We sell small field robots from a catalogue to university labs, fire-service schools and rescue trainers.
They ask for a small four-wheeled scout robot that can be dropped into a building, and that can carry a laser mapping module on slower jobs.

1. Volume is 100 a year. Build cost is to stay under 7,000 euros with the mapping module, and tooling under 30,000 euros in all.
2. With the module fitted it fits a case of 400 x 350 x 280 mm (length, width, height).
3. Mass: 4.5 kg bare, 5.3 kg with the module.
4. Bare, it survives a 3 m drop onto concrete and drives on, whether it lies upright or on its back.
5. It carries 2.5 kg on its deck. With that load it turns on the spot and climbs a 15 degree slope.
6. It reaches 13 km/h on level ground with a charged battery, and clears 30 mm obstacles when upright.
7. It runs 2 hours on a charge at an average draw of 35 W. Battery and wheels change by hand, without tools.
8. It is sealed to IP67 and works in air up to 40 °C.
9. The operator sees ahead, behind and to both sides, hears, and has visible and infrared light ahead.
10. It talks to our control station by 2.4 GHz Ethernet radio, over 500 m in the open.
11. Customers' accessories clamp to a MIL-STD-1913 rail (21.2 mm wide, slots 5.23 mm wide and 3 mm deep at 10 mm pitch). The deck supplies them with 24 V, 1 A and Ethernet.
12. The module uses the scanner that our software supports: base 50 x 50 mm, 68 mm high, round window 42 mm across, 270 degree view, four M3 threads on a 40 mm square, 24 V, 3.6 W. At least 230 degrees of view stay clear.

**Design reasoning**

**What the drop and the turn ask for**

1. **Landing.** I design for 5.1 kg bare, because my running mass total is already above the 4.5 kg asked. A 3 m drop brings 5.1 x 9.81 x 3 = 150 J, or 37.5 J a wheel. With 75 mm wheels and the hull's lowest line 42 mm under the axles, a wheel can give 33 mm before the belly touches. On its back it can give only 29 mm, because the rail stands 46 mm above the axles. A linear spring then peaks at 2 x 37.5 / 0.029 = 2,590 N. I take 2,600 N a wheel.

2. **Turning.** Robot and payload weigh 7.6 kg. Turning on the spot scrubs the tyres sideways at half the 200 mm wheelbase. At a friction of 0.85 that is 0.85 x 74.6 x 0.1 = 6.3 N m, which the two sides supply across the 268 mm track. Each side needs 6.3 / 0.268 x 0.075 = 1.8 N m. The 15 degree slope, with 5% rolling loss, needs 0.86 N m a side.

**A low hull between tall wheels**

3. **Skid steering, no suspension arms.** Steered wheels would add joints to seal and to break. Here the two sides run at different speeds, and the wheels themselves are the springs.

4. **It drives on its back.** The hull's section is the same above and below the axles. The rail stands 46 mm above them, inside the 75 mm wheel radius, so 29 mm stay clear when it is inverted. The aerials lie flat under the nylon lid. Stubs on top would stand 57 mm high and strike after 18 mm of wheel travel, with only (18 / 29)² = 39% of the energy taken up.

5. **Two motors, not four.** A motor per wheel would save belts, but two more gearmotors add 0.68 kg and their cost. Each side has one 32 mm brushless gearmotor, lying across the hull 34 mm inboard of one axle. The right side is the left turned half a turn, so both use the same pieces. The battery lies between the motors.

**Getting torque to two wheels, and keeping shocks out**

6. **Motor.** At 4 A it gives 95 mN m; through 15:1 at 78% that is 1.1 N m, and 2.2 N m at peak. This covers the slope within the rated torque, but the loaded turn only for short spells.

7. **Gears and clutch.** Two equal gears, module 1 with 34 teeth, lead to the near axle. The motor's gear is pinched between friction discs by 560 N. At a friction of 0.26 and a 10 mm mean radius, it slips at 560 x 0.26 x 2 x 0.010 = 2.9 N m. That is above the motor's peak, and it caps what a jammed wheel sends to the gearhead. Tooth load is then 2.9 / 0.017 = 171 N.

8. **Belt.** An HTD 5M belt, 9 mm wide on 20-tooth pulleys, drives the far axle. A roller on an eccentric sets its path between 503.1 and 506.6 mm for a 505 mm belt, and is clamped from outside.

**An axle that takes the landing close to the wheel**

9. **Bearings.** The wheel is dished over the bearing seat, so the outer bearing's middle is only 19 mm from the wheel's. The bearings stand 29 mm apart. The outer carries 2,600 x 48 / 29 = 4.3 kN and the inner 1.7 kN. A needle bearing NA4901 (10.9 kN static) and a ball bearing 6001 (2.4 kN) hold that; a second 6001 outside would not.

10. **Axle.** Bending under the needles is 2,600 x 19 = 49.4 N m, or 290 MPa in the 12 mm journal. Beside them, the notched 11.4 mm relief sees about 470 MPa. Tempered stainless 420 yields at 600 MPa.

11. **Wheel.** Twelve spokes of polyester elastomer bow under the load. A 13.9 mm hexagon carries the torque, and a sprung latch drops into a groove in the axle's nose. A thumb releases it.

12. **Bumpers.** Four equal TPU quarters wrap the hull's ends and take what the wheels leave of a blow on nose or tail. Their screws clamp through steel sleeves, because TPU creeps.

**Water out, heat out**

13. **Shell.** Hull and lid are sintered nylon, 3 mm thick in most places. Moulds for two large shells would use up the tooling budget at 100 a year; milled aluminium would be heavier, and mass is already short.

14. **Seals.** Each axle has a sprung lip seal and an O-ring round its seat. A silicone cord closes the lid, and flat gaskets the cooling plates. The battery seals itself, so its bay may be wet.

15. **Heat.** Nylon insulates, so the motors and the tray under the drive board stand on aluminium plates whose grooved pads reach through the belly. Radio and video computer heat an aluminium plate in the deck.

**Power, sight and the deck**

16. **Battery.** Six 18650 cells hold 6 x 3.6 x 3.5 = 75.6 Wh, or 2.16 hours at 35 W. The pack hooks on a ledge at one end and snaps past a sprung bolt at the other.

17. **Sight.** Four cameras sit behind polycarbonate panes. Two lamps in the nose carry white and infrared diodes. A microphone sits in the right side.

18. **Module.** A fixed shoe and a screwed jaw grip the rail's bevels, and the screw lies in a rail slot against sliding. The scanner has a roof on three posts. The rear two fall in its blind sector; the front one hides about 9 degrees straight ahead. With rear posts alone, the roof would overhang them by 82 mm.

**Cables.** None crosses a turning joint. The side cameras' leads cross the belts on sheet guards. The module's aerial lead runs in a tube behind the scanner.

**Making, at 100 a year**

- Sintered PA12: hull, lid, battery shells, hub caps, module head. Hull and lid shrink unequally, so the lid's M3 holes are 3.8 mm.
- Moulded: bumper, wheel centre and tyre only. Each is needed 400 times a year.
- Milled aluminium 6061: motor clamps, cooling plates, rail, module base and hood.
- Sheet: milled panes, as polycarbonate chars under a laser; laser-cut brackets, guards, board tray, deck plate.
- Turned: axles, bearing seats, spacers. Gears are hobbed and case-hardened.
- Bought: gearmotors, bearings, belts, seals, cells, cameras, radio, scanner, contacts, fasteners.

**Assembly and service**

1. Set inserts, lamps, switch, vent and cameras in the hull.
2. Finish the axle units on the bench. Gear and flange are 36 mm across and pass the hull's 37.2 mm bores. Push in the geared units, lay the belts round them, then push in the others.
3. Fit cooling plates, saddles and tray, then the motors with their clutches set.
4. Fit drive and power boards, idlers, guards and the processor board; plug the cables.
5. Close the lid, fit the bumpers, test for leaks.
6. Fit bolt, battery, wheels and module.

For service, the lid opens with twelve screws; a belt is then set by turning its eccentric with a spanner inside, and clamped from outside.

**Check against the brief**

1. Cost: not costed. Sintered shells, three moulded shapes, two motors and equal sides serve it. Before release, quotes must show a build under 7,000 euros with the module, and tooling under 30,000.
2. Size: met, 350 x 310 x 245 mm in a case of 400 x 350 x 280.
3. Mass: missed. I estimate 5.1 kg bare and 5.9 kg with the module. Before release, hull, wheels, bumpers and axles must shed 0.6 kg between them, which may cost landing strength. If they can't, the buyer has to say whether 5.1 and 5.9 kg will do. The model has none of this lightening yet.
4. Drop: to be tested, upright and on its back. The sums cover level landings only, and corners and sides are unproved. Axles and bearings hold 2,600 N a wheel. The hull round their seats isn't worked out for it, and I expect small spots of the hull to yield. These, and landings on corners and sides, must be worked out and the walls thickened to suit before release, which adds to the mass to be shed. Before the first drop, a press must show that a wheel takes up 37.5 J within the 29 mm that the rail leaves, at no more than 2,600 N; a softer one lets the rail strike, and needs spokes thicker than 3.8 mm. Driving inverted: met on flat ground, with 29 mm clear.
5. Payload: slope met, 1.1 N m against 0.86. The loaded turn is met at peak torque only, 2.2 N m against 1.8, so long spells of turning will be throttled by heat.
6. Speed: met, 531 rpm or 15 km/h against 13. Clearance: met, 33 mm against 30.
7. Running time: to be tested. New cells give 2.16 hours at 35 W on paper, and cold or age can use up that margin; the pack then needs cells above 3.5 Ah. Tool-free changes: met, by thumb latch and sprung bolt.
8. IP67: to be tested, in a dust chamber and for 30 minutes under 1 m of water. 40 °C: not shown. Motor and board temperatures must be worked out for the slope and the loaded turn, then measured.
9. Sight, sound and light: met, but the tyres narrow each side camera's view to about 50 degrees at axle height.
10. Radio reach: to be tested over 500 m with the control station. Flat aerials under the lid may reach less far than stubs, and would then have to change.
11. Rail and supply: met, with three slots 5.25 mm wide, and six contacts for 24 V, 1 A and Ethernet. An accessory needs a signature resistor, which switches its supply on.
12. Scanner view: met, about 260 degrees against 230. The front camera shows the operator what stands in the post's shadow, and the map gains it as the robot turns.

design.py (build123d, millimetres) builds the pieces and their assembly, and ends with product, the parts list, where each made piece names the folder of its shop programs. Its other words: bodies: what moves as one, the first standing still; joins: how the copies of a body hold; joints: a tree, each at 0 in the pose drawn; stops: copies that meet at the end of a range; couples: gears, screws, belts and cables; rolls: how it runs on the floor; springs: their two ends; order: each copy with the way it comes from, and how far; show: about six seconds of the product at work; along: threaded on before the wire is fixed; carries: the load of its use; yearly: how many are made in a year; spec: the ratings, loads, sizes and flows of such a product; drives: what moves each axis; tools: tool points with their payload; harnesses: wires and cables with their ends, holds and runs, cut to length. Part 1 of 3:

FILE: design.py
"""Throwable four-wheeled scout robot with a laser mapping module on its deck. The nose points to -y."""

import functools
import math

from build123d import *


# Axes. Heights on the hull and the module count from the axles.
WHEEL_R, WHEELBASE, TRACK = 75, 200, 268
AXLE_Y, WHEEL_X = WHEELBASE / 2, TRACK / 2
WHEEL_TURN = 20

# Threads: pitch, tap drill, clearance hole
THREADS = {3: (0.5, 2.5, 3.4), 4: (0.7, 3.3, 4.5), 5: (0.8, 4.2, 5.5), 6: (1, 5, 6.6)}
M3_CLEAR, M3_WELL, M3_SINK, INSERT_D, PILOT_D = THREADS[3][2], 6.2, 6.8, 4, 2.3
LEAD_IN, SLIDE_PLAY, DOWEL_PRESS = 0.5, 0.35, 0.02
O_RING, O_RING_GAP, O_RING_W = 2.5, 1.85, 3.4  # against sintered nylon the squeeze is twice what the print strays

# Skin: (distance from the middle, radius about the axle)
DECK, FLARE, CREASE, DOME_FOOT, FLANK = (54, 36.5), (68, 39.5), (79, 42), (79.6, 41.3), (104, 32.5)
DECK_Z, DOME_R = DECK[1], 48
SIDE_X = 99.5  # the flanks stand back from the bumpers' ends
SEAM_Y, SEAM_GAP = 104, 0.2

# Hull and lid
WALL, SIDE_WALL = 3, 3.5
CORE_R, CORE_TAPER, FACE_Y, BULKHEAD_Y = 33, (96, 29.5), 128, 124  # the hull's ends, under the bumpers
RIM_Z, LEDGE_Z, OPENING, LID_SCREW_X = 27, 23, (174, 180, 10), 95.5
CORD_D, CORD_PATH, CORD_GROOVE = 2, (180.6, 186.6, 13.3), (2.7, 1.5)
LID_SCREWS = [(s * LID_SCREW_X, y) for s in (1, -1) for y in (-86, -29, 29, 86)] + [(x, y) for x in (-40, 40) for y in (-99, 99)]
LID_SEAT_Z, PEG_HOLE_Z, LID_PEGS = 30.5, RIM_Z - 3.5, [(LID_SCREW_X, -58), (-LID_SCREW_X, 58)]
# Sintered lid and hull shrink unequally: the screws' shanks and heads
LID_HOLE_D, LID_WELL_D, LID_PEG_D, PEG_HOLE_D, LID_END_GAP = 3.8, 6.5, 3.8, 4.6, 0.5

# Nose
WINDOW, WINDOW_MOUTH = (54, 25, 3), (70, 40, 7)
LAMP_X, LAMP, LAMP_MOUTH = 55.5, (17, 25, 3), (24, 32, 6)
BUMPER_XS, BUMPER_Z, BUMPER_WELL = (-92, -38, 38, 92), 19.5, 8
BUMPER_BOSS, BUMPER_FOOT_Y, BUMPER_SEAT_Y, BUMPER_PLAY = 11, 123.5, 125.8, 0.2
BUMPER_SLEEVE, M3_WASHER = (3.2, 5, 2), (3.2, 7, 0.5)  # the screws clamp through metal
BUMPER_CELLS = (-82.5, -74, 74, 82.5)
PANE_T, END_PANE, LAMP_PANE, SIDE_PANE = 2, (58, 28, 4), (23, 29, 4), (46, 25, 8)  # the panes' edges, and the side and rear windows
LAMP_BOARD, LAMP_BED_Y, LAMP_LEDGE, LAMP_FRAME = (18, 24, 2), 122.2, 3, 2.3  # the board is bonded on two ledges behind its lens
SINK_WINGS, SINK_FIN, LAMP_WIRE_WAY = [(-25.5, 11.5), (28, 19)], 27, (5.6, 9, 1.5, -6.8)  # its heat sink lies between the ledges; each wing's tip and half height
SINK_NOTCH = (17.5, 9)  # in the outer wing: the belt lies there while gear and flange are pushed through it
CAMERA_W, CAMERA_FRONT, CAMERA_BACK, BRACKET_AT = 22, 10.5, 18.5, 20  # depths behind the glass's face
BRACKET, BRACKET_HOLES, BRACKET_SEAT, CAMERA_PAD = (43, 20, 4), [(-16, 0), (16, 0)], 7.5, (18, 18, 2)  # its screws go in from outside, under the glass
SHEET_T, BOARD_T, CLINCH_D = 1.5, 1.6, 4.2
MIC_AT, MIC_X = (29, 4), 97
SWITCH_D, SWITCH_NUT, VENT_D, VENT_NUT, VENT_L = 12, 14, 6, 8, 7  # in the tail, each screwed into a nut that lies in a hexagon pocket

# Axle unit: stations along the axle, from the robot's middle
AXLE_END_X, GEAR_X, FLANGE_X, PULLEY_X, SEAT_X = 54.8, 53, 64, 65, 78
BEARING_XS, BEARING = (82, 108.5), (12, 17.1, 28, 8)  # 6001 with C3 clearance: bore, between the rings, outside, width
MAIN_BEARING = (12, 16, 24, 13)  # NA4901: its needles float along the axle. A landing puts 4.3 kN on it and 1.7 kN on the 6001, for static ratings of 10.9 and 2.4
COLLAR_X, SEAT_END_X, HEX_X, GROOVE_X, KNOB_X, CONE_X, TIP_X = BEARING_XS[1] + MAIN_BEARING[3], 127.5, 128.5, 143.5, 146.1, 147.5, 151
SLIP_D, JOURNAL_D, COLLAR_D, HEX_AF, HEX_D, GROOVE_D, KNOB_D, TIP_D = 11.97, 12.005, 18, 13.9, 15.8, 7, 10, 5  # the journal is k5
RELIEF_W, RELIEF_D, RELIEF_R, AXLE_TAP = 2, 11.4, 0.5, 13
KEY_W, KEY_L, KEY_X, KEYSEAT_R, KEYWAY_W, KEYWAY_R = 4, 20, 66, 3.5, 4.03, 7.8  # DIN 6885 for a 12 mm shaft
SPIGOT_D, SPIGOT_X, SPIGOT_BORE, SEAT_RING, SEAT_RING_X = 37, 85, 37.2, 33, 95  # the finished unit goes through this bore with its gear and pulley
SEAT_D, NOSE_D, SEAT_FLANGE_D, SEAT_FLANGE_T, SEAT_PCD, SEAT_BOLTS, SEAT_INSERT_L = 34, 30, 54, 4, 46, 6, 8
SEAT_BORE, MAIN_BORE = 28, 23.99  # J7 and M7
SEAL_D, SEAL_W, SEAL_X, SEAL_LEAD, SEAT_MOUTH_D = 26, 4, 123, 2.2, 20  # the collar's lead-in is that of ISO 6194
CIRCLIP_D, CIRCLIP_W, CIRCLIP_T, CIRCLIP_LUG = 29.4, 1.3, 1.2, 4.8  # DIN 472 for a 28 mm bore
SPACER_L = BEARING_XS[1] - BEARING_XS[0] - BEARING[3]
INNER_SPACER, OUTER_SPACER, AXLE_WASHER = (12.2, 15.5), (22, 27.8), (5.3, 15, 2)

# Belt drive, HTD 5M with 20 teeth
PULLEY_TEETH, PULLEY_D, PULLEY_W, PULLEY_RIM_D, PULLEY_RIM_T, PULLEY_HUB_D = 20, 30.7, 10.5, 36, 1.5, 16.5
PULLEY_TAPER = 3  # the hub's nose runs within the circlip's lugs
GAP_DEPTH, GAP_FLOOR, GAP_FLANK, GAP_ROOT_R, GAP_TIP_R = 2.1, 3, 6, 1.3, 0.5  # the HTD 5M groove: its flanks open by 6 degrees and end in round tips
BELT_X, BELT_W, BELT_T, BELT_PITCH = 65.75, 9, 1.7, 5
IDLER_AT, IDLER_D, IDLER_W, IDLER_X, IDLER_POST_X, ECCENTRIC = (66, 11.3), 21, 10, 65, 76, 3  # half a turn takes the belt's path from 503.1 to 506.6 mm
IDLER_BEARING, IDLER_HEAD_D, IDLER_HEAD_T, IDLER_FLATS = (12, 14, 18, 4), 13.6, 3, 10  # 6701
IDLER_STEM_D, IDLER_SEAT_D, IDLER_LIP = 12.005, 17.99, IDLER_W - 2 * IDLER_BEARING[3]
IDLER_POST_D, IDLER_WASHER = 12, (4.3, 12, 1.5)
IDLER_SLEEVE = (4.3, 8, 24)  # longer than its nylon post, so that the screw clamps the eccentric through steel
IDLER_WASHER_X = IDLER_POST_X + IDLER_SLEEVE[2]
GUARD_Z, GUARD_HOLES = 19.5, [(82, 42), (82, -28)]
GUARD = [(56, -12, 3), (63, -12, 1), (63, -34, 3), (86.5, -34, 3), (86.5, -22, 3), (78, -22, 1), (78, 36, 1), (86.5, 36, 3), (86.5, 48, 3), (56, 48, 3)]
GUARD_SLOTS = [(69, y + s * 3, 4, 2) for y in (0, 22) for s in (1, -1)] + [(61, y, 2, 4) for y in (8, 36, 66)]

# Gears, clutch and gearmotor
MODULE, TEETH, GEAR_W, BACKLASH = 1, 34, 6, 0.15
CENTRES = MODULE * TEETH
MOTOR_Y = CENTRES - AXLE_Y
GEARHEAD_X, GEARHEAD_L, MOTOR_D, MOTOR_L = 42, 36, 32, 64
SHAFT_D, SHAFT_L, SHAFT_FLAT = 8, 20, 3.5
HUB_X, HUB_D, HUB_FLANGE_X, CLUTCH_D, LINING_T = 43, 20, 50, 26, 1
SLEEVE_D, CLUTCH_THREAD, HUB_END_X, HUB_FLAT, SET_SCREW_X = 14, 12, 70, 5.2, 46.5
PRESSURE_X, PRESSURE_T, WEAR_ROOM, CLUTCH_PITCH, NUT_T = GEAR_X + GEAR_W + LINING_T, 2, 0.6, 0.75, 2.5
SLEEVE_X = PRESSURE_X - WEAR_ROOM  # the sleeve ends short, so that the pressure plate follows the linings as they wear
# Two springs in series, each 1.6 free, press with 560 N: the dry linings slip at 2.9 N m, and still hold 2.2 N m after 0.45 mm of wear
DISC_SPRING, DISC_SPRING_H = (12.2, 25, 0.7), 1.05

# Motor mount
PLATE_AT, PLATE, PLATE_Z, PLATE_T, PLATE_PAD = (9, MOTOR_Y), (84, 44, 5), -29.5, 4.5, (62, 23, 5)
PLATE_HOLES = [(x, y) for x in (-37.5, 37.5) for y in (-17.5, 17.5)]
PLATE_GASKET, GASKET_T, GASKET_GAP, PAD_PLAY = (70, 31, 8), 3, 2.3, 0.1  # the pad is the plate's pilot in the hull
PLATE_GROOVES, PLATE_GROOVE_W, PLATE_GROOVE_Z = [5 * (k - 3.5) for k in range(8)], 3, -2.5
STOP_PIN, STOP_PIN_DEPTH = (3, 14), 3  # the gearhead's face stands against it
SADDLE_XS, SADDLE_L, SADDLE_W, SADDLE_FOOT, SADDLE_SINK = (24, -24), 12, 47, 22, 2.5  # on the plate: one under the gearhead, one under the motor
SADDLE_HOLES, CLAMP_HOLES = [(0, -5.5), (0, 5.5)], [(0, -19.8), (0, 19.8)]
SADDLE_Z = PLATE_Z + PLATE_T - SADDLE_SINK
SADDLE_SEAT_Z, CLAMP_GAP, CAP_SEAT_Z, CAP_TOP_Z = -20.5, 0.5, 6.5, 19
SADDLE = [(-SADDLE_FOOT / 2, SADDLE_Z), (SADDLE_FOOT / 2, SADDLE_Z), (SADDLE_FOOT / 2, -20, 5), (SADDLE_W / 2, -11.5, 2), (SADDLE_W / 2, -CLAMP_GAP),
          (-SADDLE_W / 2, -CLAMP_GAP), (-SADDLE_W / 2, -11.5, 2), (-SADDLE_FOOT / 2, -20, 5)]
MOTOR_CAP = [(-SADDLE_W / 2, CLAMP_GAP), (SADDLE_W / 2, CLAMP_GAP), (SADDLE_W / 2, CAP_SEAT_Z), (9, CAP_TOP_Z, 8), (-9, CAP_TOP_Z, 8), (-SADDLE_W / 2, CAP_SEAT_Z)]

# Tray and boards
TRAY_Z, TRAY_LEG_Y, TRAY_TOE_Y, TRAY_FOOT_X, BEND_R = -5, -41.3, -54, (-3, 21), 1.5
TRAY = [(-63, -39.5, 3), (63, -39.5, 3), (63, 3, 3), (37, 3, 2), (37, 39.5, 3), (-63, 39.5, 3)]
TRAY_HOLES = [(3, -48.5), (15, -48.5)]
DRIVE_BOARD, POWER_BOARD, PROCESSOR_BOARD = (124, 38.5, 2, 0, -20.25), (112, 38.5, 2, -6, 20.25), (66, 79, 2)
STACK_HOLES = [(x, y) for y in (-35, 35) for x in (-29, 29)]
DRIVE_HOLES, POWER_HOLES = [(-58, -5), (58, -5), (-58, -35), (58, -35)], [(-58, 5), (29, 5), (-58, 35)]
STANDOFF_L, STACK_L = 6, 15
BOARD_Z = TRAY_Z + STANDOFF_L
PROCESSOR_Z = BOARD_Z + BOARD_T + STACK_L
BRIDGES_AT = [(x, DRIVE_BOARD[4]) for x in (-22, 22)]
RADIO_AT, RADIO, RADIO_Z, RADIO_HOLES = (-26, -66), (56, 36, 2), 28.5, [(x, y) for x in (-25, 25) for y in (-15, 15)]
AERIALS, AERIAL, AERIAL_Z, AERIAL_FEED, AERIAL_PORTS = [(-82, 68), (82, 68)], (7, 30, 1), 33, 4, [(-15, 13), (15, 13)]  # flat under the lid; the lead leaves 4 mm off the middle
SOCKET, SOCKET_H, COAX_H = (9, 4.3), 5, 1.2  # JST GH with six poles; U.FL

# The deck plate gives the heat of radio and computer to the air
DECK_PLATE, DECK_PLATE_Z, RADIO_PAD = (106, 116, 6, 0, -30), DECK_Z - SHEET_T, (40, 22)
COMPUTER_W, COMPUTER_H, HEAT_BRIDGE, HEAT_BRIDGE_H = 32, 3, (20, 25), 10
COMPUTER_TOP_Z, HEAT_BRIDGE_Z = PROCESSOR_Z + BOARD_T + COMPUTER_H, DECK_PLATE_Z - HEAT_BRIDGE_H

# Battery
BAY, BAY_WALL, BAY_TOP_Z = (120.6, 73, 4), 2.5, -8.2
PACK_X, PACK, PACK_WALL, PACK_RIM_Z, REBATE, REBATE_Z = -1, (117, 72, 4), 2, -11, 4, -32.5
CELL_D, CELL_L, CELL_PITCH, CELL_Z, LINK_T = 18.4, 65, 18.6, -25.3, 0.3
TAB_W, TAB_LAP, TAB_BEND_R = 6, 4, 0.5
LEDGE_X = 3.5 - BAY[0] / 2
CELL_XS = [(k - 2.5) * CELL_PITCH for k in range(6)]
PACK_ROOM, PACK_BOARD, PACK_BOARD_Z, PACK_BOARD_T = (113, 68, 0.5), (109, CELL_L - 2 * TAB_BEND_R, 2), -15.6, 1
CONTACT_AT, CONTACT, POLES, POLE_D, CUP_X, CUP_H = (47, 20), (12, 24, 2), [(0, -5), (0, 5)], 7, 7, 5
CONTACT_SEAL_T, CONTACT_SEAL_BED, PACK_SEAL_BED = 4, 1.2, 0.7
CONTACT_SEAL_FACES = (PACK_RIM_Z + PACK_WALL - PACK_SEAL_BED, BAY_TOP_Z + CONTACT_SEAL_BED)  # they squeeze the foam by a third
PACK_STOP = [(57.6, BAY_TOP_Z), (BAY[0] / 2, BAY_TOP_Z), (BAY[0] / 2, BAY_TOP_Z - 13)]
BOLT_X, BOLT_END_X, BOLT_W, BOLT_T, BOLT_TRAVEL, THUMB_X, WING_X, WING_W = 60.3, 78, 14, 5, 5, (66.5, 75.5), 63, 20
BOLT_COVER, BOLT_COVER_T, BOLT_HOLES = (34, 40, 3, 78, 0), 2, [(66, -14.5), (66, 14.5)]
SPRING_D, SPRING_WIRE, BOLT_SPRING_L = 4.5, 0.6, 16  # 8 N shut, 15 N open
CATCH_W, CATCH_X, CATCH_Z = 12, BOLT_X + 4, BOLT_T - DECK_Z
CATCH = [(PACK_X + PACK[0] / 2, CATCH_Z), (CATCH_X, CATCH_Z), (CATCH_X, CATCH_Z + 1), (PACK_X + PACK[0] / 2, PACK_RIM_Z - 1)]  # a ramp of 20 degrees
SCOOP, SCOOP_Z, PACK_LIP = (20, 22, 5, 46, 40), -27, (14, 7, 2, 46 - PACK_X, PACK[1] / 2)

# Wheel, about the middle of its tread
TYRE_W, CROWN_R, EDGE_R, BEAD_R, LUGS = 42, 70.3, 69, 65.5, 18
RING_R, RING_T, RING_W, SPOKES, SPOKE_T, DRAFT = 52.5, 3, 28, 12, 3.8, math.tan(math.radians(1))
RIB_H, RIB_T, RIB_HOLES, RIB_HOLE_D = 4.5, 2.4, 24, 2.2  # the tyre's foot closes round this rib and through its holes
HUB_FACE, HUB_BACK, WHEEL_HUB_D, DISC_D, DISC_T, SOCKET_AF = 10, HEX_X - WHEEL_X, 23, 44, 2.8, 14.1
DISH_D = (38, 48)  # the spokes are dished over the nose of the bearing seat
CAP_TOP, CAP_SEAT, CAP_HOLES = 19, 15.5, [(0, -15), (0, 15)]
LATCH_TRAVEL, LATCH_W, LATCH_HEEL, LATCH_SHOULDER, LATCH_TAB, LATCH_TAB_W, LATCH_TAB_H, LATCH_EYE = 2.1, 18, -9, 9.5, 17, 12, 8.5, 11.2
LATCH_TONGUE, LATCH_BEND_R = (4, 2.2), 3
WHEEL_SPRING_D, WHEEL_SPRING_WIRE, WHEEL_SPRING_L = 4.5, 0.7, 11  # 16 N keep the light latch shut in a landing

# Payload rail to MIL-STD-1913: half widths, and depths under its top
RAIL_TOP_Z, RAIL_Y = 46, (47, 103)
RAIL_SECTION = [(8.1, 0), (10.6, 2.5), (10.6, 3.1), (7.8, 5.9)]
RAIL_SLOT_W, RAIL_SLOT_DEPTH, RAIL_SLOTS = 5.25, 3, [77, 87, 97]
RAIL_PLATE, RAIL_PLATE_T, RAIL_HOLES = (68, 69, 4, 0, 68.5), 3, [(x, y) for x in (-27, 27) for y in (54, 84)]
PORT_AT, PORT, PORT_DEPTH, PORT_RING = (0, 61), (10, 18, 2.5), 15, 28
PORT_PINS, PORT_PIN_D, PORT_PIN_Z, PORT_PAD_D = [(x, y) for y in (-5, 0, 5) for x in (-2, 2)], 1.8, 34.2, 2.5  # supply, sending pair, receiving pair
PORT_SEAL_W, PORT_SEAL_T, PORT_SEAL_BED = 2.4, 2, 1.35

# Mapping module
MODULE_W, MODULE_BACK_Y, BASE_Z, BASE_TOP_Z, HOOD_Z, HOOD_TOP_Z, HOOD_BEVEL = 66, 122, RAIL_TOP_Z, 52, 52.8, 119, 5
CHIN_Y, BASE_FRONT_Y, KNEE, BROW_Y = 29, 35, (20.3, 81, 12), 41
HOOD = [(CHIN_Y, HOOD_Z), (MODULE_BACK_Y, HOOD_Z), (MODULE_BACK_Y, HOOD_TOP_Z - HOOD_BEVEL), (MODULE_BACK_Y - HOOD_BEVEL, HOOD_TOP_Z), (BROW_Y, HOOD_TOP_Z, 3), KNEE]
GROOVES, GROOVE_PITCH, GROOVE_W, GROOVE_FLOOR = 10, 5.6, 3, [(27, 50), (27, 82, 12), (43.5, 122)]
SCANNER_Y, SCANNER_D, SCANNER_W, SCANNER_BASE_H, SCANNER_H = 77, 42, 50, 35, 68
POSTS, POST_D, POST_Z, POST_STUD = [(0, 46.5), (-28, 115), (28, 115)], 5, 115, 6
HEAD, HEAD_Z, HEAD_SEAM_Z, HEAD_TOP_Z = (MODULE_W, 88, 5, 0, 77), 147, 164, 170
HEAD_ROOM = [(-30, 53, 4), (30, 53, 4), (30, 108, 4), (22, 108, 3), (22, 117, 4), (-22, 117, 4), (-22, 108, 3), (-30, 108, 4)]
HOOD_ROOM, HOOD_STEP, HOOD_CEILING_Z = [(-30, 47.5, 8), (30, 47.5, 8), (30, 119, 18), (-30, 119, 18)], (51, 76), 114
HOOD_SCREWS, BASE_SEAT_Z, REGISTER_Z = [(-17, 40), (17, 40), (-28.5, 117.5), (28.5, 117.5)], 49.2, 54.2
MODULE_GASKET_T, HOOD_SHIM = 1, (3.2, 5, HOOD_Z - BASE_TOP_Z)  # the hood bottoms on four rings
GASKET_LAND, GASKET_BAR = 3, 9  # under the fins the gasket is a frame, with a bar round each screw
SCANNER_HOLES = [(x, SCANNER_Y + y) for x in (-20, 20) for y in (-20, 20)]
MODULE_BOARD, LOW_SPACER, HIGH_SPACER = [(-28, 50, 7), (28, 50, 7), (28, 117, 16), (-28, 117, 16)], 3, 19
BONDED_SEAL, SEAL_WELL, SCANNER_RING, SCANNER_GROOVE = (3.1, 6.4, 1.3), 6.8, 1.5, (SCANNER_D + 2.4, 115.5, 117.5)
MODULE_BOARD_Z, SEAL_SEAT_Z = REGISTER_Z + LOW_SPACER, BASE_SEAT_Z + BONDED_SEAL[2]
SCANNER_Z = MODULE_BOARD_Z + BOARD_T + HIGH_SPACER
TUBE_AT, TUBE_D, TUBE_BORE, TUBE_Z = (0, 109), 6, 4, (116, 149)  # behind the scanner
PATCH_Y, PATCH_W = 70, 25  # the satellite aerial
GUIDE_AT, GUIDE_PIN, GUIDE_Z = (26.5, 44), (4, 16), 34  # this pin lets the module down in one place only

# The module's clamp for the MIL-STD-1913 rail; its screw lies in a slot as the recoil lug
CLAMP_Y, CROSS_Z, CROSS_D, SHOE_Z, SHOE_MOUTH, SHOE_X, SHOE_L = RAIL_SLOTS[0], 45.6, 5, 40, 8.5, 22, 30
JAW_L, JAW_LIPS, JAW_BACK_X, JAW_Z, JAW_TRAVEL = 18, (9, 10.8), 19, (40.5, 49.8), 4.8
JAW_POCKET, JAW_POCKET_Z, UNDERCUT_X, UNDERCUT_D = (13, 25, 3, 19.5, CLAMP_Y), 50, 15.6, 12
STEM_D, THUMB_D, THUMB_XS, E_CLIP = 8, 15, (34, 43), (3.2, 7, 0.6)

ADD, CUT, KEEP = Mode.ADD, Mode.SUBTRACT, Mode.INTERSECT
TOPS, SIDES, ENDS = ([plane.rotated((0, 0, turn)) for turn in (0, 180)] for plane in (Plane.XY, Plane.YZ, Plane.XZ))


# Features

def rect(w, h, r=0, x=0, y=0, grow=0):
    """Corners of a rectangle about (x, y), each with its radius."""
    return [(x + a * (w / 2 + grow), y + b * (h / 2 + grow), max(r + grow, 0) if r else 0) for a, b in ((-1, -1), (1, -1), (1, 1), (-1, 1))]


def span(x0, x1, y0, y1, r=0):
    return rect(x1 - x0, y1 - y0, r, (x0 + x1) / 2, (y0 + y1) / 2)


def channel(x0, x1, width):
    """Room along X for a sliding piece of this width."""
    return span(x0, x1, -width / 2 - SLIDE_PLAY, width / 2 + SLIDE_PLAY)


def polar(r, degrees):
    return r * math.cos(math.radians(degrees)), r * math.sin(math.radians(degrees))


def hexagon(flats):
    return [polar(flats / math.sqrt(3), 60 * k) for k in range(6)]


def shifted(spots, by):
    return [(x + by[0], y + by[1]) for x, y in spots]


def figure(corners, plane=Plane.XY):
    """A sketch through corners (u, v) or (u, v, radius)."""
    with BuildSketch(plane) as sketch:
        Polygon(*[corner[:2] for corner in corners], align=None)
        for u, v, *radius in corners:
            if any(radius):
                fillet(sketch.vertices().sort_by_distance((u, v, 0))[0], radius[0])
    return sketch.sketch


def prism(corners, start, end, plane=Plane.XY, mode=ADD):
    extrude(figure(corners, plane.offset(start)), amount=end - start, dir=plane.z_dir, mode=mode)


def bosses(spots, d, start, end, plane=Plane.XY, mode=ADD):
    with BuildSketch(plane.offset(start)) as sketch:
        with Locations(*spots):
            Circle(d / 2)
    extrude(sketch.sketch, amount=end - start, dir=plane.z_dir, mode=mode)


def holes(spots, d, start, end, plane=Plane.XY):
    bosses(spots, d, start, end, plane, CUT)


def tapped(spots, d, start, end, plane=Plane.XY):
    """Blind threads, drilled three pitches deeper."""
    pitch, core, _ = THREADS[d]
    holes(spots, d, start, end, plane)
    holes(spots, core, end, end + math.copysign(3 * pitch, end - start), plane)


def reamed(spots, d, start, end):
    """Blind seats for pressed dowels, drilled a little deeper."""
    holes(spots, d - DOWEL_PRESS, start, end)
    holes(spots, d - 0.2, end, end + math.copysign(LEAD_IN, end - start))


def turned(profile, mode=ADD):
    """A solid about Z through (diameter, z)."""
    revolve(figure([(d / 2, *rest) for d, *rest in profile], Plane.XZ), Axis.Z, mode=mode)


def ring(bore, d, length, edge=0):
    with BuildPart() as part:
        turned([(bore, 0), (d, 0), (d, length), (bore, length)])
        if edge:
            chamfer(part.edges().filter_by(GeomType.CIRCLE), edge)
    return part.part


def plate(corners, thickness, spots=(), d=M3_CLEAR, windows=()):
    with BuildPart() as part:
        prism(corners, 0, thickness)
        if spots:
            holes(spots, d, 0, thickness)
        for window in windows:
            prism(window, 0, thickness, mode=CUT)
    return part.part


CENTRE = [(0, 0)]
SEAT_HOLES = [polar(SEAT_PCD / 2, 360 * (k + 0.5) / SEAT_BOLTS) for k in range(SEAT_BOLTS)]
BUMPER_SCREWS = [(x, z) for z in (BUMPER_Z, -BUMPER_Z) for x in BUMPER_XS]
AXLES = [(-AXLE_Y, 0), (AXLE_Y, 0)]
SEAT_SCREWS = [spot for axle in AXLES for spot in shifted(SEAT_HOLES, axle)]
TAIL_FITTINGS = [((-LAMP_X, 0), SWITCH_D, SWITCH_NUT), ((LAMP_X, 0), VENT_D, VENT_NUT)]
IDLER_SCREW = (IDLER_AT[0] - ECCENTRIC, IDLER_AT[1])
SINK_SLOT = (LAMP_BOARD[0] + 2 * (LAMP_FRAME + SLIDE_PLAY), LAMP_BOARD[1] - 2 * LAMP_LEDGE)


# Hull

def skin_section(wall=0):
    """The upper half of the hull's cross section: a flat deck that swells to a crease and domes in toward each wheel."""
    deck, flare, crease, foot = ((x, r - wall) for x, r in (DECK, FLARE, CREASE, DOME_FOOT))
    flank = (FLANK[0] - wall, FLANK[1] - wall / 2)
    with BuildSketch(Plane.XZ) as section:
        with BuildLine():
            Polyline(flank, (flank[0], 0), (0, 0), (0, deck[1]), deck)
            hollow = TangentArc(deck, flare, tangent=(1, 0))
            TangentArc(flare, crease, tangent=hollow % 1)
            Line(crease, foot)
            RadiusArc(foot, flank, DOME_R)
        make_face()
        mirror(about=Plane.YZ)
    return section.sketch


@functools.cache
def trunk(half_length, wall=0, side_wall=0):
    with BuildPart() as part:
        extrude(skin_section(wall), amount=half_length, both=True)
        prism(rect(2 * (SIDE_X - side_wall), 2 * FACE_Y), 0, WHEEL_R, mode=KEEP)
        mirror(about=Plane.XY)
    return part.part


def nose_core(half_width, play=0):
    """The hull's round end about an axle, flattened for the glass."""
    r, (x, small), end = CORE_R + play, CORE_TAPER, FLANK[0]
    with BuildPart() as part:
        revolve(figure([(-end, 0), (end, 0), (end, small + play), (x, r), (-x, r), (-end, small + play)]), Axis.X)
        prism(span(-half_width, half_width, AXLE_Y - FACE_Y - play / 2, 0), -WHEEL_R, WHEEL_R, mode=KEEP)
    return part.part


def hull_room():
    """The air in the hull. Bosses, ribs and the battery bay are left standing in it."""
    inner_x, floor = SIDE_X - SIDE_WALL, -CREASE[1]
    with BuildPart() as room:
        add(trunk(AXLE_Y, WALL, SIDE_WALL))
        bosses(AXLES, 2 * (CORE_R - WALL), -95, 95, Plane.YZ)
        prism(rect(2 * SIDE_X, 2 * BULKHEAD_Y), floor, -floor, mode=KEEP)
        prism(rect(2 * SIDE_X, 2 * (SEAM_Y + WALL)), LEDGE_Z, -floor, mode=CUT)
        prism(rect(*OPENING), 0, RIM_Z + 1)
        bosses(LID_SCREWS, 9, RIM_Z - 8.6, LEDGE_Z, mode=CUT)
        bosses(LID_PEGS, 9, PEG_HOLE_Z - WALL, LEDGE_Z, mode=CUT)
        for top, side, end in zip(TOPS, SIDES, ENDS):
            bosses(SEAT_SCREWS, 9, SIDE_X - SEAT_INSERT_L - 3.5, inner_x, side, CUT)
            bosses(AXLES, SPIGOT_D + 6, SPIGOT_X, inner_x, side, CUT)
            bosses([IDLER_SCREW], IDLER_POST_D, IDLER_POST_X, inner_x, side, CUT)
            prism(rect(*SIDE_PANE, grow=2), inner_x - PANE_T, inner_x, side, CUT)
            bosses(BUMPER_SCREWS, BUMPER_BOSS + 4, BUMPER_FOOT_Y - 2, FACE_Y, end, CUT)
            bosses(BUMPER_SCREWS, 9, BUMPER_FOOT_Y - 9, FACE_Y, end, CUT)
            prism(rect(*END_PANE), BULKHEAD_Y - PANE_T, FACE_Y, end, CUT)
            for wall, face in ((side, SIDE_X), (end, FACE_Y)):
                prism(rect(CAMERA_W + 5, CAMERA_W + 5, 3), face - BRACKET_AT, face, wall, CUT)
                bosses(BRACKET_HOLES, 11, face - BRACKET_AT, face, wall, CUT)
            prism(rect(*PLATE, *PLATE_AT, grow=1), floor, PLATE_Z, top, CUT)
            bosses(GUARD_HOLES, 8, floor, GUARD_Z, top, CUT)
            for x, y in GUARD_HOLES + [(82, -52), (82, IDLER_SCREW[0])]:
                prism(span(x, inner_x, y - 1.25, y + 1.25), floor, GUARD_Z, top, CUT)
        bosses([MIC_AT], 12, MIC_X - 6, inner_x, SIDES[1], CUT)
        for spot, _, flats in TAIL_FITTINGS:
            bosses([spot], flats + 8, BULKHEAD_Y - NUT_T, FACE_Y, ENDS[1], CUT)
            prism(rect(*LAMP_BOARD, *spot, grow=LAMP_FRAME), LAMP_BED_Y - 2, FACE_Y, ENDS[0], CUT)
        prism(rect(*BAY, grow=BAY_WALL), floor, BAY_TOP_Z + BAY_WALL, mode=CUT)
        prism(rect(*BOLT_COVER, grow=3.3), floor, -28, mode=CUT)
        prism(shifted(CATCH, (SIDE_WALL, 0)), -CATCH_W / 2 - SIDE_WALL, CATCH_W / 2 + SIDE_WALL, Plane.XZ, CUT)
        prism(rect(*SCOOP, grow=BAY_WALL), floor, SCOOP_Z + BAY_WALL, mode=CUT)
    return room.part


def camera_nest(wall, face):
    """Lens bore, pocket, a notch for the lead, and the bracket's screw holes."""
    back = face - BRACKET_AT
    bosses(CENTRE, 17, back, face, wall)
    prism(rect(CAMERA_W, CAMERA_W, grow=0.3), back, face - CAMERA_FRONT, wall)
    prism(span(-4, 4, 0, CAMERA_W / 2 + 3), back, face - CAMERA_FRONT, wall)
    bosses(BRACKET_HOLES, M3_CLEAR, back, face, wall)
    bosses(BRACKET_HOLES, M3_WELL, face - BRACKET_SEAT, face, wall)


def side_openings():
    """The axle units' bores and inserts, the screw holes of idler and belt guard, window and camera."""
    with BuildPart() as air:
        bosses(AXLES, SPIGOT_BORE, SEAT_X, SIDE_X, Plane.YZ)
        with Locations(Plane.YZ.offset(SIDE_X)), Locations(*AXLES):
            Cone(SPIGOT_BORE / 2, SPIGOT_BORE / 2 + 0.7, 1.8, align=(Align.CENTER, Align.CENTER, Align.MAX))
        bosses(SEAT_SCREWS, INSERT_D, SIDE_X, SIDE_X - SEAT_INSERT_L - 1.6, Plane.YZ)
        bosses([IDLER_SCREW], IDLER_SLEEVE[1] + 0.3, IDLER_POST_X, SIDE_X, Plane.YZ)
        bosses(GUARD_HOLES, PILOT_D, GUARD_Z, GUARD_Z - 10)
        prism(rect(*SIDE_PANE, grow=0.3), SIDE_X - PANE_T, SIDE_X, Plane.YZ)
        camera_nest(Plane.YZ, SIDE_X)
    return air.part


def end_openings():
    """Window, camera and the bumpers' sockets; in the floor, the seat of a cooling plate."""
    with BuildPart() as air:
        prism(rect(*END_PANE, grow=0.3), FACE_Y - PANE_T, FACE_Y, Plane.XZ)
        prism(rect(*END_PANE, grow=-3.5), FACE_Y - PANE_T - 0.6, FACE_Y, Plane.XZ)
        camera_nest(Plane.XZ, FACE_Y)
        bosses(BUMPER_SCREWS, BUMPER_BOSS + 0.4, BUMPER_FOOT_Y, FACE_Y + 5, Plane.XZ)
        bosses(BUMPER_SCREWS, INSERT_D, BUMPER_FOOT_Y, BUMPER_FOOT_Y - 7, Plane.XZ)
        prism(rect(*PLATE_PAD, *PLATE_AT, grow=PAD_PLAY), -CREASE[1], PLATE_Z)
        prism(rect(*PLATE_GASKET, *PLATE_AT, grow=1.2), PLATE_Z - GASKET_GAP, PLATE_Z)
        bosses(TRAY_HOLES, 4, PLATE_Z - GASKET_GAP, PLATE_Z)
        bosses(shifted(PLATE_HOLES, PLATE_AT), INSERT_D, PLATE_Z, PLATE_Z - 5.6)
    return air.part


def fitting_openings():
    """Lamps in the nose, switch and vent in the tail, the microphone in the right side."""
    with BuildPart() as air:
        for x in (LAMP_X, -LAMP_X):
            prism(rect(*LAMP_PANE, x, grow=0.3), FACE_Y - PANE_T, FACE_Y, ENDS[0])
            prism(rect(*LAMP_BOARD, x, grow=0.3), LAMP_BED_Y, FACE_Y, ENDS[0])
            prism(rect(*SINK_SLOT, x=x), LAMP_BED_Y - 3, LAMP_BED_Y, ENDS[0])
        for spot, d, flats in TAIL_FITTINGS:
            bosses([spot], d + 0.3, BULKHEAD_Y, FACE_Y, ENDS[1])
            prism(shifted(hexagon(flats + 0.4), spot), BULKHEAD_Y - NUT_T, BULKHEAD_Y, ENDS[1])
        bosses([MIC_AT], 8.1, MIC_X - 6, MIC_X, SIDES[1])
        bosses([MIC_AT], 2.5, MIC_X, SIDE_X, SIDES[1])
    return air.part


def battery_bay():
    """The pack swings up about a ledge at one end. At the other, a sloping stop keeps it on the ledge, and the bolt snaps under its catch."""
    belly = -CREASE[1] - 1
    with BuildPart() as air:
        prism(rect(*BAY), belly, BAY_TOP_Z)
        prism(span(-BAY[0], LEDGE_X, -25, 25), belly, REBATE_Z, mode=CUT)
        prism(PACK_STOP, -30, 30, Plane.XZ, CUT)
        prism(shifted(CATCH, (0.7, 0)), -CATCH_W / 2 - 0.7, CATCH_W / 2 + 0.7, Plane.XZ)
        prism(span(0, CATCH[0][0] + 0.7, -CATCH_W / 2 - 0.7, CATCH_W / 2 + 0.7), belly, CATCH[-1][1])
        prism(rect(*SCOOP), belly, SCOOP_Z)
        prism(rect(*CONTACT, *CONTACT_AT, grow=0.15), BAY_TOP_Z, BAY_TOP_Z + BAY_WALL)
        prism(rect(*CONTACT, *CONTACT_AT, grow=4), BAY_TOP_Z, BAY_TOP_Z + CONTACT_SEAL_BED)
        prism(rect(*BOLT_COVER, grow=0.8), belly, -DECK_Z)
        for start, end, width in ((BOLT_X, WING_X, BOLT_W), (WING_X, BOLT_END_X + BOLT_TRAVEL, WING_W), (BOLT_END_X, BOLT_END_X + BOLT_SPRING_L, SPRING_D)):
            prism(channel(start, end, width), belly, CATCH_Z + SLIDE_PLAY)
        bosses(BOLT_HOLES, INSERT_D, -DECK_Z, 7 - DECK_Z)
    return air.part


def make_hull():
    width, depth = CORD_GROOVE
    nose, side, end = Pos(0, -AXLE_Y) * nose_core(SIDE_X), side_openings(), end_openings()
    with BuildPart() as hull:
        add(trunk(SEAM_Y))
        with PolarLocations(0, 2):
            add(nose)
        prism(rect(TRACK, 2 * SEAM_Y), RIM_Z, WHEEL_R, mode=CUT)
        add(hull_room(), mode=CUT)
        with PolarLocations(0, 2):
            add([side, end], mode=CUT)
        add([fitting_openings(), battery_bay()], mode=CUT)
        add(Pos(0, 0, RIM_Z - depth) * plate(rect(*CORD_PATH, grow=width / 2), depth, windows=[rect(*CORD_PATH, grow=-width / 2)]), mode=CUT)
        holes(LID_SCREWS, INSERT_D, RIM_Z, RIM_Z - 7.3)
        holes(LID_PEGS, PEG_HOLE_D, RIM_Z, PEG_HOLE_Z)
    return hull.part


def lid_room():
    with BuildPart() as room:
        add(trunk(AXLE_Y, WALL, SIDE_WALL))
        prism(rect(*OPENING), RIM_Z - 2, WHEEL_R, mode=KEEP)
        prism(rect(*RAIL_PLATE, grow=3), 0, WHEEL_R, mode=CUT)
        bosses(shifted(RADIO_HOLES, RADIO_AT), 6, RADIO_Z, WHEEL_R, mode=CUT)
        for x, y in AERIALS:
            prism(rect(*AERIAL[:2], 0, x, y, grow=3), AERIAL_Z + AERIAL[2], WHEEL_R, mode=CUT)
        for top in TOPS:
            for y in (-50, 50):
                prism(span(DECK[0] + 1, SIDE_X, y - 1.25, y + 1.25), RIM_Z + 4, WHEEL_R, top, CUT)
    return room.part


def make_lid():
    """Its flanks stand back from the bearing seats, and the screw wells there open sideways."""
    recess_z = DECK_Z - RAIL_PLATE_T
    with BuildPart() as lid:
        add(trunk(SEAM_Y - LID_END_GAP, side_wall=0.7))
        split(bisect_by=Plane.XY.offset(RIM_Z))
        add(lid_room(), mode=CUT)
        bosses(LID_PEGS, LID_PEG_D, RIM_Z - 3, RIM_Z)
        chamfer(lid.edges().group_by(Axis.Z)[0], LEAD_IN)
        holes(LID_SCREWS, LID_HOLE_D, RIM_Z, LID_SEAT_Z)
        holes(LID_SCREWS, LID_WELL_D, LID_SEAT_Z, WHEEL_R)
        for x, y in LID_SCREWS[:8]:
            prism(rect(LID_WELL_D, LID_WELL_D, 0, x + math.copysign(LID_WELL_D / 2, x), y), LID_SEAT_Z, WHEEL_R, mode=CUT)
        holes(shifted(RADIO_HOLES, RADIO_AT), 1.7, RADIO_Z, DECK_PLATE_Z - 1)
        prism(rect(*DECK_PLATE, grow=0.3), DECK_PLATE_Z, WHEEL_R, mode=CUT)
        for window in (rect(*RADIO_PAD, 0.5, *RADIO_AT, grow=1), rect(*HEAT_BRIDGE, 0.1, grow=0.4)):
            prism(window, RIM_Z, DECK_Z, mode=CUT)
        prism(rect(*RAIL_PLATE, grow=0.3), recess_z, WHEEL_R, mode=CUT)
        prism(rect(RAIL_PLATE[0] + 0.6, 20, y=SEAM_Y), recess_z, WHEEL_R, mode=CUT)
        holes(RAIL_HOLES, INSERT_D, recess_z, recess_z - 5.5)
        prism(rect(*PORT, *PORT_AT, grow=1), RIM_Z, recess_z, mode=CUT)
        add(Pos(*PORT_AT, recess_z - O_RING_GAP) * ring(PORT_RING + O_RING - O_RING_W, PORT_RING + O_RING + O_RING_W, O_RING_GAP), mode=CUT)
    return lid.part


def make_deck_plate():
    return plate(rect(*DECK_PLATE), SHEET_T)


def make_heat_bridge():
    return plate(rect(*HEAT_BRIDGE), HEAT_BRIDGE_H)


def bumper_hollow():
    """Room for the hull's end, and air cells beside the creases."""
    with BuildPart() as hollow:
        for x in BUMPER_CELLS:
            prism(rect(5.5, 2 * WHEEL_R, x=x), WALL, WHEEL_R)
        revolve(skin_section(WALL), Axis.X, 90, mode=KEEP)
        add(nose_core(WHEEL_X, BUMPER_PLAY))
        holes(BUMPER_SCREWS[:4], BUMPER_BOSS, BUMPER_FOOT_Y - AXLE_Y, WHEEL_R, Plane.XZ)
    return hollow.part


def make_bumper():
    """A quarter of the skin about an axle. Two make the nose; two more make the tail."""
    spots, glass, hollow = BUMPER_SCREWS[:4], FACE_Y - AXLE_Y, bumper_hollow()
    with BuildPart() as bumper:
        revolve(skin_section(), Axis.X, 90)
        prism(span(-WHEEL_X, WHEEL_X, -WHEEL_R, AXLE_Y - SEAM_Y - SEAM_GAP), SEAM_GAP / 2, WHEEL_R, mode=KEEP)
        add(hollow, mode=CUT)
        for x, throat, mouth, out in ((0, WINDOW, WINDOW_MOUTH, 38), (LAMP_X, LAMP, LAMP_MOUTH, 41), (-LAMP_X, LAMP, LAMP_MOUTH, 41)):
            loft([figure(rect(*throat, x), Plane.XZ.offset(glass)), figure(rect(*mouth, x), Plane.XZ.offset(out))], mode=CUT)
        holes(spots, BUMPER_SLEEVE[1], 0, WHEEL_R, Plane.XZ)
        holes(spots, BUMPER_WELL, BUMPER_SEAT_Y - AXLE_Y, WHEEL_R, Plane.XZ)
    return bumper.part


def make_end_window():
    return plate(rect(*END_PANE), PANE_T)


def make_lamp_lens():
    return plate(rect(*LAMP_PANE), PANE_T)


def sink_outline(inner):
    (_, low), (outer, high), root, waist = *SINK_WINGS, SINK_SLOT[0] / 2, SINK_SLOT[1] / 2 - SLIDE_PLAY
    half = [(*SINK_NOTCH, 1), (outer, SINK_NOTCH[1], 2), (outer, high, 2), (root, high, 1), (root, waist, 0), (-root, waist, 0), (-root, low, 1), (inner, low, 0)]
    return half + [(u, -v, r) for u, v, r in reversed(half)]


def make_lamp_heat_sink():
    """Its waist lies on the back of the lamp board. Its wings locate it on the board's frame, and the inner one is bent back into the hull's air as a fin."""
    (tip, low), root = SINK_WINGS[0], SINK_WINGS[0][0] + 2 * (BEND_R + SHEET_T)
    fin = [(root, 0), (root, SHEET_T), (tip, SHEET_T, BEND_R + SHEET_T), (tip, -SINK_FIN), (tip + SHEET_T, -SINK_FIN), (tip + SHEET_T, 0, BEND_R)]
    with BuildPart() as sink:
        prism(sink_outline(root), 0, SHEET_T)
        prism(fin, -low, low, Plane.XZ)
        prism(rect(*LAMP_WIRE_WAY), 0, SHEET_T, mode=CUT)
    return sink.part


def make_side_window():
    return plate(rect(*SIDE_PANE), PANE_T)


def make_camera_bracket():
    return plate(rect(*BRACKET), SHEET_T, BRACKET_HOLES, CLINCH_D)


def make_camera_pad():
    return plate(rect(*CAMERA_PAD), 2)


# Wheel

def ring_radius(z):
    """The wheel centre's rim, drafted both ways from its rib."""
    return RING_R - abs(z) * DRAFT


def rim_rib():
    with BuildPart() as rib:
        add(Pos(0, 0, -RIB_T / 2) * ring(2 * RING_R - RING_T, 2 * (RING_R + RIB_H), RIB_T))
        holes([polar(RING_R + RIB_H / 2, 360 * (k + 0.5) / RIB_HOLES) for k in range(RIB_HOLES)], RIB_HOLE_D, -RIB_T, RIB_T)
    return rib.part


SPRING_BED, SPRING_BED_DEPTH, CAP_HOLE_Z = channel(LATCH_HEEL - LATCH_TONGUE[0] - WHEEL_SPRING_L - 1, LATCH_HEEL + 0.2, WHEEL_SPRING_D), 1.7, 1.8


def make_wheel_centre():
    """The robot's only suspension: in a landing the rim flattens and the spokes under it bow aside."""
    back, front = -RING_W / 2, RING_W / 2
    lean = (HUB_FACE - back) * DRAFT
    with BuildPart() as centre:
        turned([(2 * ring_radius(z), z) for z in (back, 0, front)] + [(2 * (RING_R - RING_T + abs(z - HUB_FACE) * DRAFT), z) for z in (front, HUB_FACE, back)])
        add(rim_rib())
        turned([(0, back), (WHEEL_HUB_D - 2 * lean, back), (WHEEL_HUB_D, HUB_FACE - DISC_T), (DISC_D - 0.2, HUB_FACE - DISC_T), (DISC_D, HUB_FACE), (0, HUB_FACE)])
        spoke = [(lean - SPOKE_T / 2, back), (SPOKE_T / 2 - lean, back), (SPOKE_T / 2, HUB_FACE), (-SPOKE_T / 2, HUB_FACE)]
        for k in range(SPOKES):
            prism(spoke, WHEEL_HUB_D / 2 - 1.5, RING_R - RING_T / 2, Plane.YZ.rotated((0, 0, 360 * k / SPOKES)))
        turned([(0, back), (DISH_D[1], back), (DISH_D[0], HUB_BACK), (0, HUB_BACK)], CUT)
        with Locations(*CAP_HOLES):
            Cone(2.9, 3.1, HUB_FACE - 1, align=(Align.CENTER, Align.CENTER, Align.MIN))
        holes(CAP_HOLES, PILOT_D, CAP_HOLE_Z, HUB_FACE)
        prism(hexagon(SOCKET_AF), back, HUB_FACE, mode=CUT)
        loft([figure(hexagon(SOCKET_AF + 0.8), Plane.XY.offset(HUB_BACK)), figure(hexagon(SOCKET_AF), Plane.XY.offset(HUB_BACK + 1))], mode=CUT)
        prism(SPRING_BED, HUB_FACE - SPRING_BED_DEPTH, HUB_FACE, mode=CUT)
    return centre.part


def lug(length, width, z, top):
    """A tread block on +X with sloping flanks; length and width are those of its top."""
    foot = EDGE_R - 2
    with BuildPart() as block:
        loft([figure(rect(length, width, y=z, grow=(top - foot) * 0.2), Plane.YZ.offset(foot)), figure(rect(length, width, y=z), Plane.YZ.offset(top))])
    return block.part


def make_tyre():
    half, seat, web = TYRE_W / 2, 6.5, 2.2
    with BuildPart() as centre_lug:
        add(lug(11, 16, 0, WHEEL_R - 2.5))
        add(lug(9, 12, 0, WHEEL_R + 0.5))
        prism([(WHEEL_R - 2, -0.7), (WHEEL_R + 1, -1.3), (WHEEL_R + 1, 1.3), (WHEEL_R - 2, 0.7)], -10, 10, Plane.XZ, CUT)
    with BuildPart() as shoulder_lugs:
        add(lug(9.5, 12, half - 5.5, WHEEL_R + 0.5))
        prism([(WHEEL_R - 3, -0.8), (WHEEL_R + 1, -1.6), (WHEEL_R + 1, 1.6), (WHEEL_R - 3, 0.8)], 0, TYRE_W, mode=CUT)
        mirror(about=Plane.XY)
    with BuildPart() as tyre:
        side = [(RING_R + 2, seat), (RING_R + RIB_H + 2, web), (BEAD_R - 2.5, web), (BEAD_R - 0.4, web + 2), (BEAD_R, half), (EDGE_R, half), (CROWN_R, 6)]
        section = [(ring_radius(seat), seat), *side, *[(r, -z) for r, z in reversed(side)], (ring_radius(-seat), -seat)]
        revolve(figure(section, Plane.XZ), Axis.Z)
        add(rim_rib(), mode=CUT)
        with PolarLocations(0, LUGS):
            add(centre_lug.part)
        with PolarLocations(0, LUGS, 180 / LUGS):
            add(shoulder_lugs.part)
        crown = [(0, half), (2 * EDGE_R, half), (2 * WHEEL_R - 3, half - 1), (2 * WHEEL_R, 12)]
        turned(crown + [(d, -z) for d, z in reversed(crown)], KEEP)
    return tyre.part


def make_hub_cap():
    top, roof = CAP_TOP - HUB_FACE, SHEET_T + SLIDE_PLAY
    with BuildPart() as cap:
        turned([(0, 0), (DISC_D, 0), (DISC_D, top, 3), (0, top)])
        prism(channel(LATCH_HEEL - LATCH_TRAVEL, LATCH_SHOULDER + 0.2, LATCH_W), 0, roof, mode=CUT)
        prism(channel(0, DISC_D, LATCH_TAB_W), 0, roof + 1, mode=CUT)
        prism(span(LATCH_TAB - SHEET_T - LATCH_TRAVEL - 1, DISC_D, -8, 8, 1), 0, top, mode=CUT)
        prism(channel(LATCH_HEEL - WHEEL_SPRING_L, LATCH_HEEL + 0.5, WHEEL_SPRING_D), 0, 3.4, mode=CUT)
        holes(CENTRE, KNOB_D + 2 * SLIDE_PLAY, 0, TIP_X - WHEEL_X - HUB_FACE + 0.5)
        holes(CAP_HOLES, 3.2, 0, top)
        holes(CAP_HOLES, M3_WELL, CAP_SEAT - HUB_FACE, top)
    return cap.part


def latch_outline(end):
    """The wheel latch from its spring tongue to the given end of its thumb tab."""
    length, width = LATCH_TONGUE
    half = [(LATCH_HEEL - length, width / 2, 0.5), (LATCH_HEEL, width / 2, 0), (LATCH_HEEL, LATCH_W / 2, 1), (LATCH_SHOULDER, LATCH_W / 2, 1), (LATCH_SHOULDER, LATCH_TAB_W / 2, 0), (end, LATCH_TAB_W / 2, 0)]
    return [(u, -v, r) for u, v, r in half] + half[::-1]

def make_wheel_latch():
    root, inner = LATCH_SHOULDER + 1, LATCH_TAB - SHEET_T
    with BuildPart() as latch:
        prism(latch_outline(root), 0, SHEET_T)
        prism([(root, 0), (LATCH_TAB, 0, LATCH_BEND_R + SHEET_T), (LATCH_TAB, LATCH_TAB_H), (inner, LATCH_TAB_H), (inner, SHEET_T, LATCH_BEND_R), (root, SHEET_T)], -LATCH_TAB_W / 2, LATCH_TAB_W / 2, Plane.XZ)
        holes([(LATCH_TRAVEL, 0)], LATCH_EYE, 0, SHEET_T)
    return latch.part


# Axle unit

def from_station(start, profile):
    return [(d, x - start, *radius) for d, x, *radius in profile]


AXLE_INNER = from_station(AXLE_END_X, [
    (SLIP_D - 1, AXLE_END_X), (SLIP_D, AXLE_END_X + LEAD_IN), (SLIP_D, BEARING_XS[0]), (JOURNAL_D, BEARING_XS[0] + LEAD_IN), (JOURNAL_D, COLLAR_X),
    (COLLAR_D - SEAL_LEAD, COLLAR_X), (COLLAR_D, COLLAR_X + SEAL_LEAD), (COLLAR_D, HEX_X - LEAD_IN)])
AXLE_OUTER = from_station(AXLE_END_X, [(COLLAR_D - 0.6, HEX_X), (HEX_D, HEX_X), (HEX_D, GROOVE_X - 1.5), (HEX_D - 3, GROOVE_X), (KNOB_D, GROOVE_X), (KNOB_D, CONE_X), (TIP_D, TIP_X)])
SEAT_OUTSIDE = from_station(SEAT_X, [
    (SEAT_D - 1, SEAT_X), (SEAT_D, SEAT_X + LEAD_IN), (SEAT_D, SPIGOT_X - 3), (SPIGOT_D, SPIGOT_X), (SPIGOT_D, SIDE_X), (SEAT_FLANGE_D, SIDE_X)])
SEAT_NOSE = from_station(SEAT_X, [
    (NOSE_D - 1, SEAT_END_X), (NOSE_D, SEAT_END_X - LEAD_IN), (NOSE_D, BEARING_XS[1] + 4), (SEAT_D, BEARING_XS[1] + 1), (SEAT_D, SIDE_X + SEAT_FLANGE_T),
    (SEAT_FLANGE_D - 1, SIDE_X + SEAT_FLANGE_T), (SEAT_FLANGE_D, SIDE_X + SEAT_FLANGE_T - LEAD_IN)])
SEAT_INSIDE = from_station(SEAT_X, [
    (SEAT_BORE + 1, SEAT_X), (SEAT_BORE, SEAT_X + 0.8), (SEAT_BORE, BEARING_XS[1] + 0.3), (MAIN_BORE + 1, BEARING_XS[1] + 0.3), (MAIN_BORE, BEARING_XS[1] + 1),
    (MAIN_BORE, COLLAR_X), (SEAT_MOUTH_D, COLLAR_X)])
SEAL_SEAT = from_station(SEAT_X, [(SEAL_D + 0.6, SEAT_END_X), (SEAL_D, SEAT_END_X - LEAD_IN), (SEAL_D, SEAL_X), (SEAT_MOUTH_D, SEAL_X)])
SEAT_GROOVE_D, SEAT_GROOVE_Z = SPIGOT_BORE - 2 * O_RING_GAP, SEAT_RING_X - SEAT_X - O_RING_W / 2


def make_stub_axle():
    with BuildPart() as axle:
        turned([(0, 0), *AXLE_INNER, *AXLE_OUTER, (0, TIP_X - AXLE_END_X)])
        turned(from_station(AXLE_END_X, [(GROOVE_D, GROOVE_X), (HEX_D, GROOVE_X), (HEX_D, KNOB_X), (GROOVE_D, KNOB_X)]), CUT)
        turned(from_station(AXLE_END_X, [(RELIEF_D, COLLAR_X - RELIEF_W, RELIEF_R), (COLLAR_D, COLLAR_X - RELIEF_W), (COLLAR_D, COLLAR_X), (RELIEF_D, COLLAR_X, RELIEF_R)]), CUT)
        add(Pos(0, 0, HEX_X - AXLE_END_X) * plate(rect(30, 30), GROOVE_X - HEX_X, windows=[hexagon(HEX_AF)]), mode=CUT)
        with BuildSketch(Plane.YZ.offset(KEYSEAT_R)):
            with Locations((0, KEY_X - AXLE_END_X)):
                SlotOverall(KEY_L, KEY_W, rotation=90)
        extrude(amount=KEY_W, mode=CUT)
        tapped(CENTRE, 5, 0, AXLE_TAP)
    return axle.part


def make_bearing_seat():
    groove = BEARING_XS[0] - SEAT_X
    with BuildPart() as seat:
        turned(SEAT_OUTSIDE + SEAT_NOSE[::-1] + SEAL_SEAT + SEAT_INSIDE[::-1])
        add(Pos(0, 0, SEAT_GROOVE_Z) * ring(SEAT_GROOVE_D, SEAT_FLANGE_D, O_RING_W), mode=CUT)
        holes(CENTRE, CIRCLIP_D, groove - CIRCLIP_W, groove)
        holes(SEAT_HOLES, M3_CLEAR, 0, SEAT_END_X - SEAT_X)
    return seat.part


def make_inner_spacer():
    return ring(*INNER_SPACER, SPACER_L)


def make_outer_spacer():
    return ring(*OUTER_SPACER, SPACER_L)


def keyed_bore(length):
    holes(CENTRE, BEARING[0], 0, length)
    prism(span(0, KEYWAY_R, -KEYWAY_W / 2, KEYWAY_W / 2), 0, length, mode=CUT)


def bore_mouth(d, z):
    turned([(0, z), (d + 2 * LEAD_IN, z), (d, z - LEAD_IN), (0, z - LEAD_IN)], CUT)


PULLEY_L, GEAR_L, AXLE_SPACER_L, GEAR_HUB_D = BEARING_XS[0] - PULLEY_X, FLANGE_X - GEAR_X, PULLEY_X - GEAR_X, 20


def pulley_teeth():
    tip_r = PULLEY_D / 2
    root_r, mouth = tip_r - GAP_DEPTH, GAP_FLOOR / 2 + GAP_DEPTH * math.tan(math.radians(GAP_FLANK))
    gap = figure([(root_r, -GAP_FLOOR / 2, GAP_ROOT_R), (tip_r, -mouth), (tip_r, mouth), (root_r, GAP_FLOOR / 2, GAP_ROOT_R)])
    with BuildSketch() as teeth:
        Circle(tip_r)
        with PolarLocations(0, PULLEY_TEETH):
            add(gap, mode=CUT)
        fillet([corner for corner in teeth.vertices() if math.hypot(corner.X, corner.Y) > tip_r - 0.01], GAP_TIP_R)
    return teeth.sketch


def make_pulley():
    rim = PULLEY_W + PULLEY_RIM_T
    with BuildPart() as pulley:
        extrude(pulley_teeth(), amount=PULLEY_W, dir=(0, 0, 1))
        turned([(0, PULLEY_W), (PULLEY_RIM_D, PULLEY_W), (PULLEY_RIM_D, rim), (GEAR_HUB_D, rim), (GEAR_HUB_D, PULLEY_L - PULLEY_TAPER), (PULLEY_HUB_D, PULLEY_L), (0, PULLEY_L)])
        keyed_bore(PULLEY_L)
        bore_mouth(BEARING[0], PULLEY_L)
    return pulley.part


def make_pulley_flange():
    """The geared pulley has both flanges and guides the belt; the other pulley slides into the belt's loop."""
    with BuildPart() as flange:
        bosses(CENTRE, PULLEY_RIM_D, 0, PULLEY_X - FLANGE_X)
        holes(CENTRE, BEARING[0] + 0.2, 0, 1)
        prism(span(0, KEYWAY_R, -KEY_W / 2 - 0.1, KEY_W / 2 + 0.1), 0, 1, mode=CUT)
    return flange.part


def gear_teeth():
    """Involute teeth of 20 degrees, the first on +X."""
    pitch_r = MODULE * TEETH / 2
    base_r, root_r, tip_r = pitch_r * math.cos(math.radians(20)), pitch_r - 1.25 * MODULE, pitch_r + MODULE

    def half_angle(r):
        pressure = math.acos(min(base_r / r, 1))
        return math.degrees((math.pi * MODULE / 2 - BACKLASH) / (2 * pitch_r) + math.tan(math.radians(20)) - math.radians(20) - math.tan(pressure) + pressure)

    radii = [base_r + (tip_r - base_r) * (k / 4) ** 1.5 for k in range(5)]
    rise, fall = ([polar(r, way * half_angle(r)) for r in radii] for way in (-1, 1))
    with BuildSketch() as tooth:
        with BuildLine():
            Spline(rise)
            RadiusArc(rise[-1], fall[-1], -tip_r)
            Spline(fall)
            Polyline(fall[0], polar(root_r - 1, half_angle(base_r)), polar(root_r - 1, -half_angle(base_r)), rise[0])
        make_face()
    with BuildSketch() as teeth:
        Circle(root_r)
        with PolarLocations(0, TEETH):
            add(tooth.sketch)
    return teeth.sketch


def make_axle_gear():
    with BuildPart() as gear:
        extrude(gear_teeth(), amount=GEAR_W, dir=(0, 0, 1))
        bosses(CENTRE, GEAR_HUB_D, GEAR_W, GEAR_L)
        keyed_bore(GEAR_L)
        bore_mouth(BEARING[0], GEAR_L)
    return gear.part


def make_axle_spacer():
    """Stands in for the gear on the two belt-driven axles."""
    with BuildPart() as spacer:
        bosses(CENTRE, GEAR_HUB_D, 0, AXLE_SPACER_L)
        keyed_bore(AXLE_SPACER_L)
        bore_mouth(BEARING[0], AXLE_SPACER_L)
    return spacer.part


def make_idler_roller():
    seat = IDLER_SEAT_D
    with BuildPart() as roller:
        turned([(seat - 2, 0), (IDLER_D, 0), (IDLER_D, IDLER_W), (seat + 0.6, IDLER_W), (seat, IDLER_W - 0.3), (seat, IDLER_LIP), (seat - 2, IDLER_LIP)])
    return roller.part
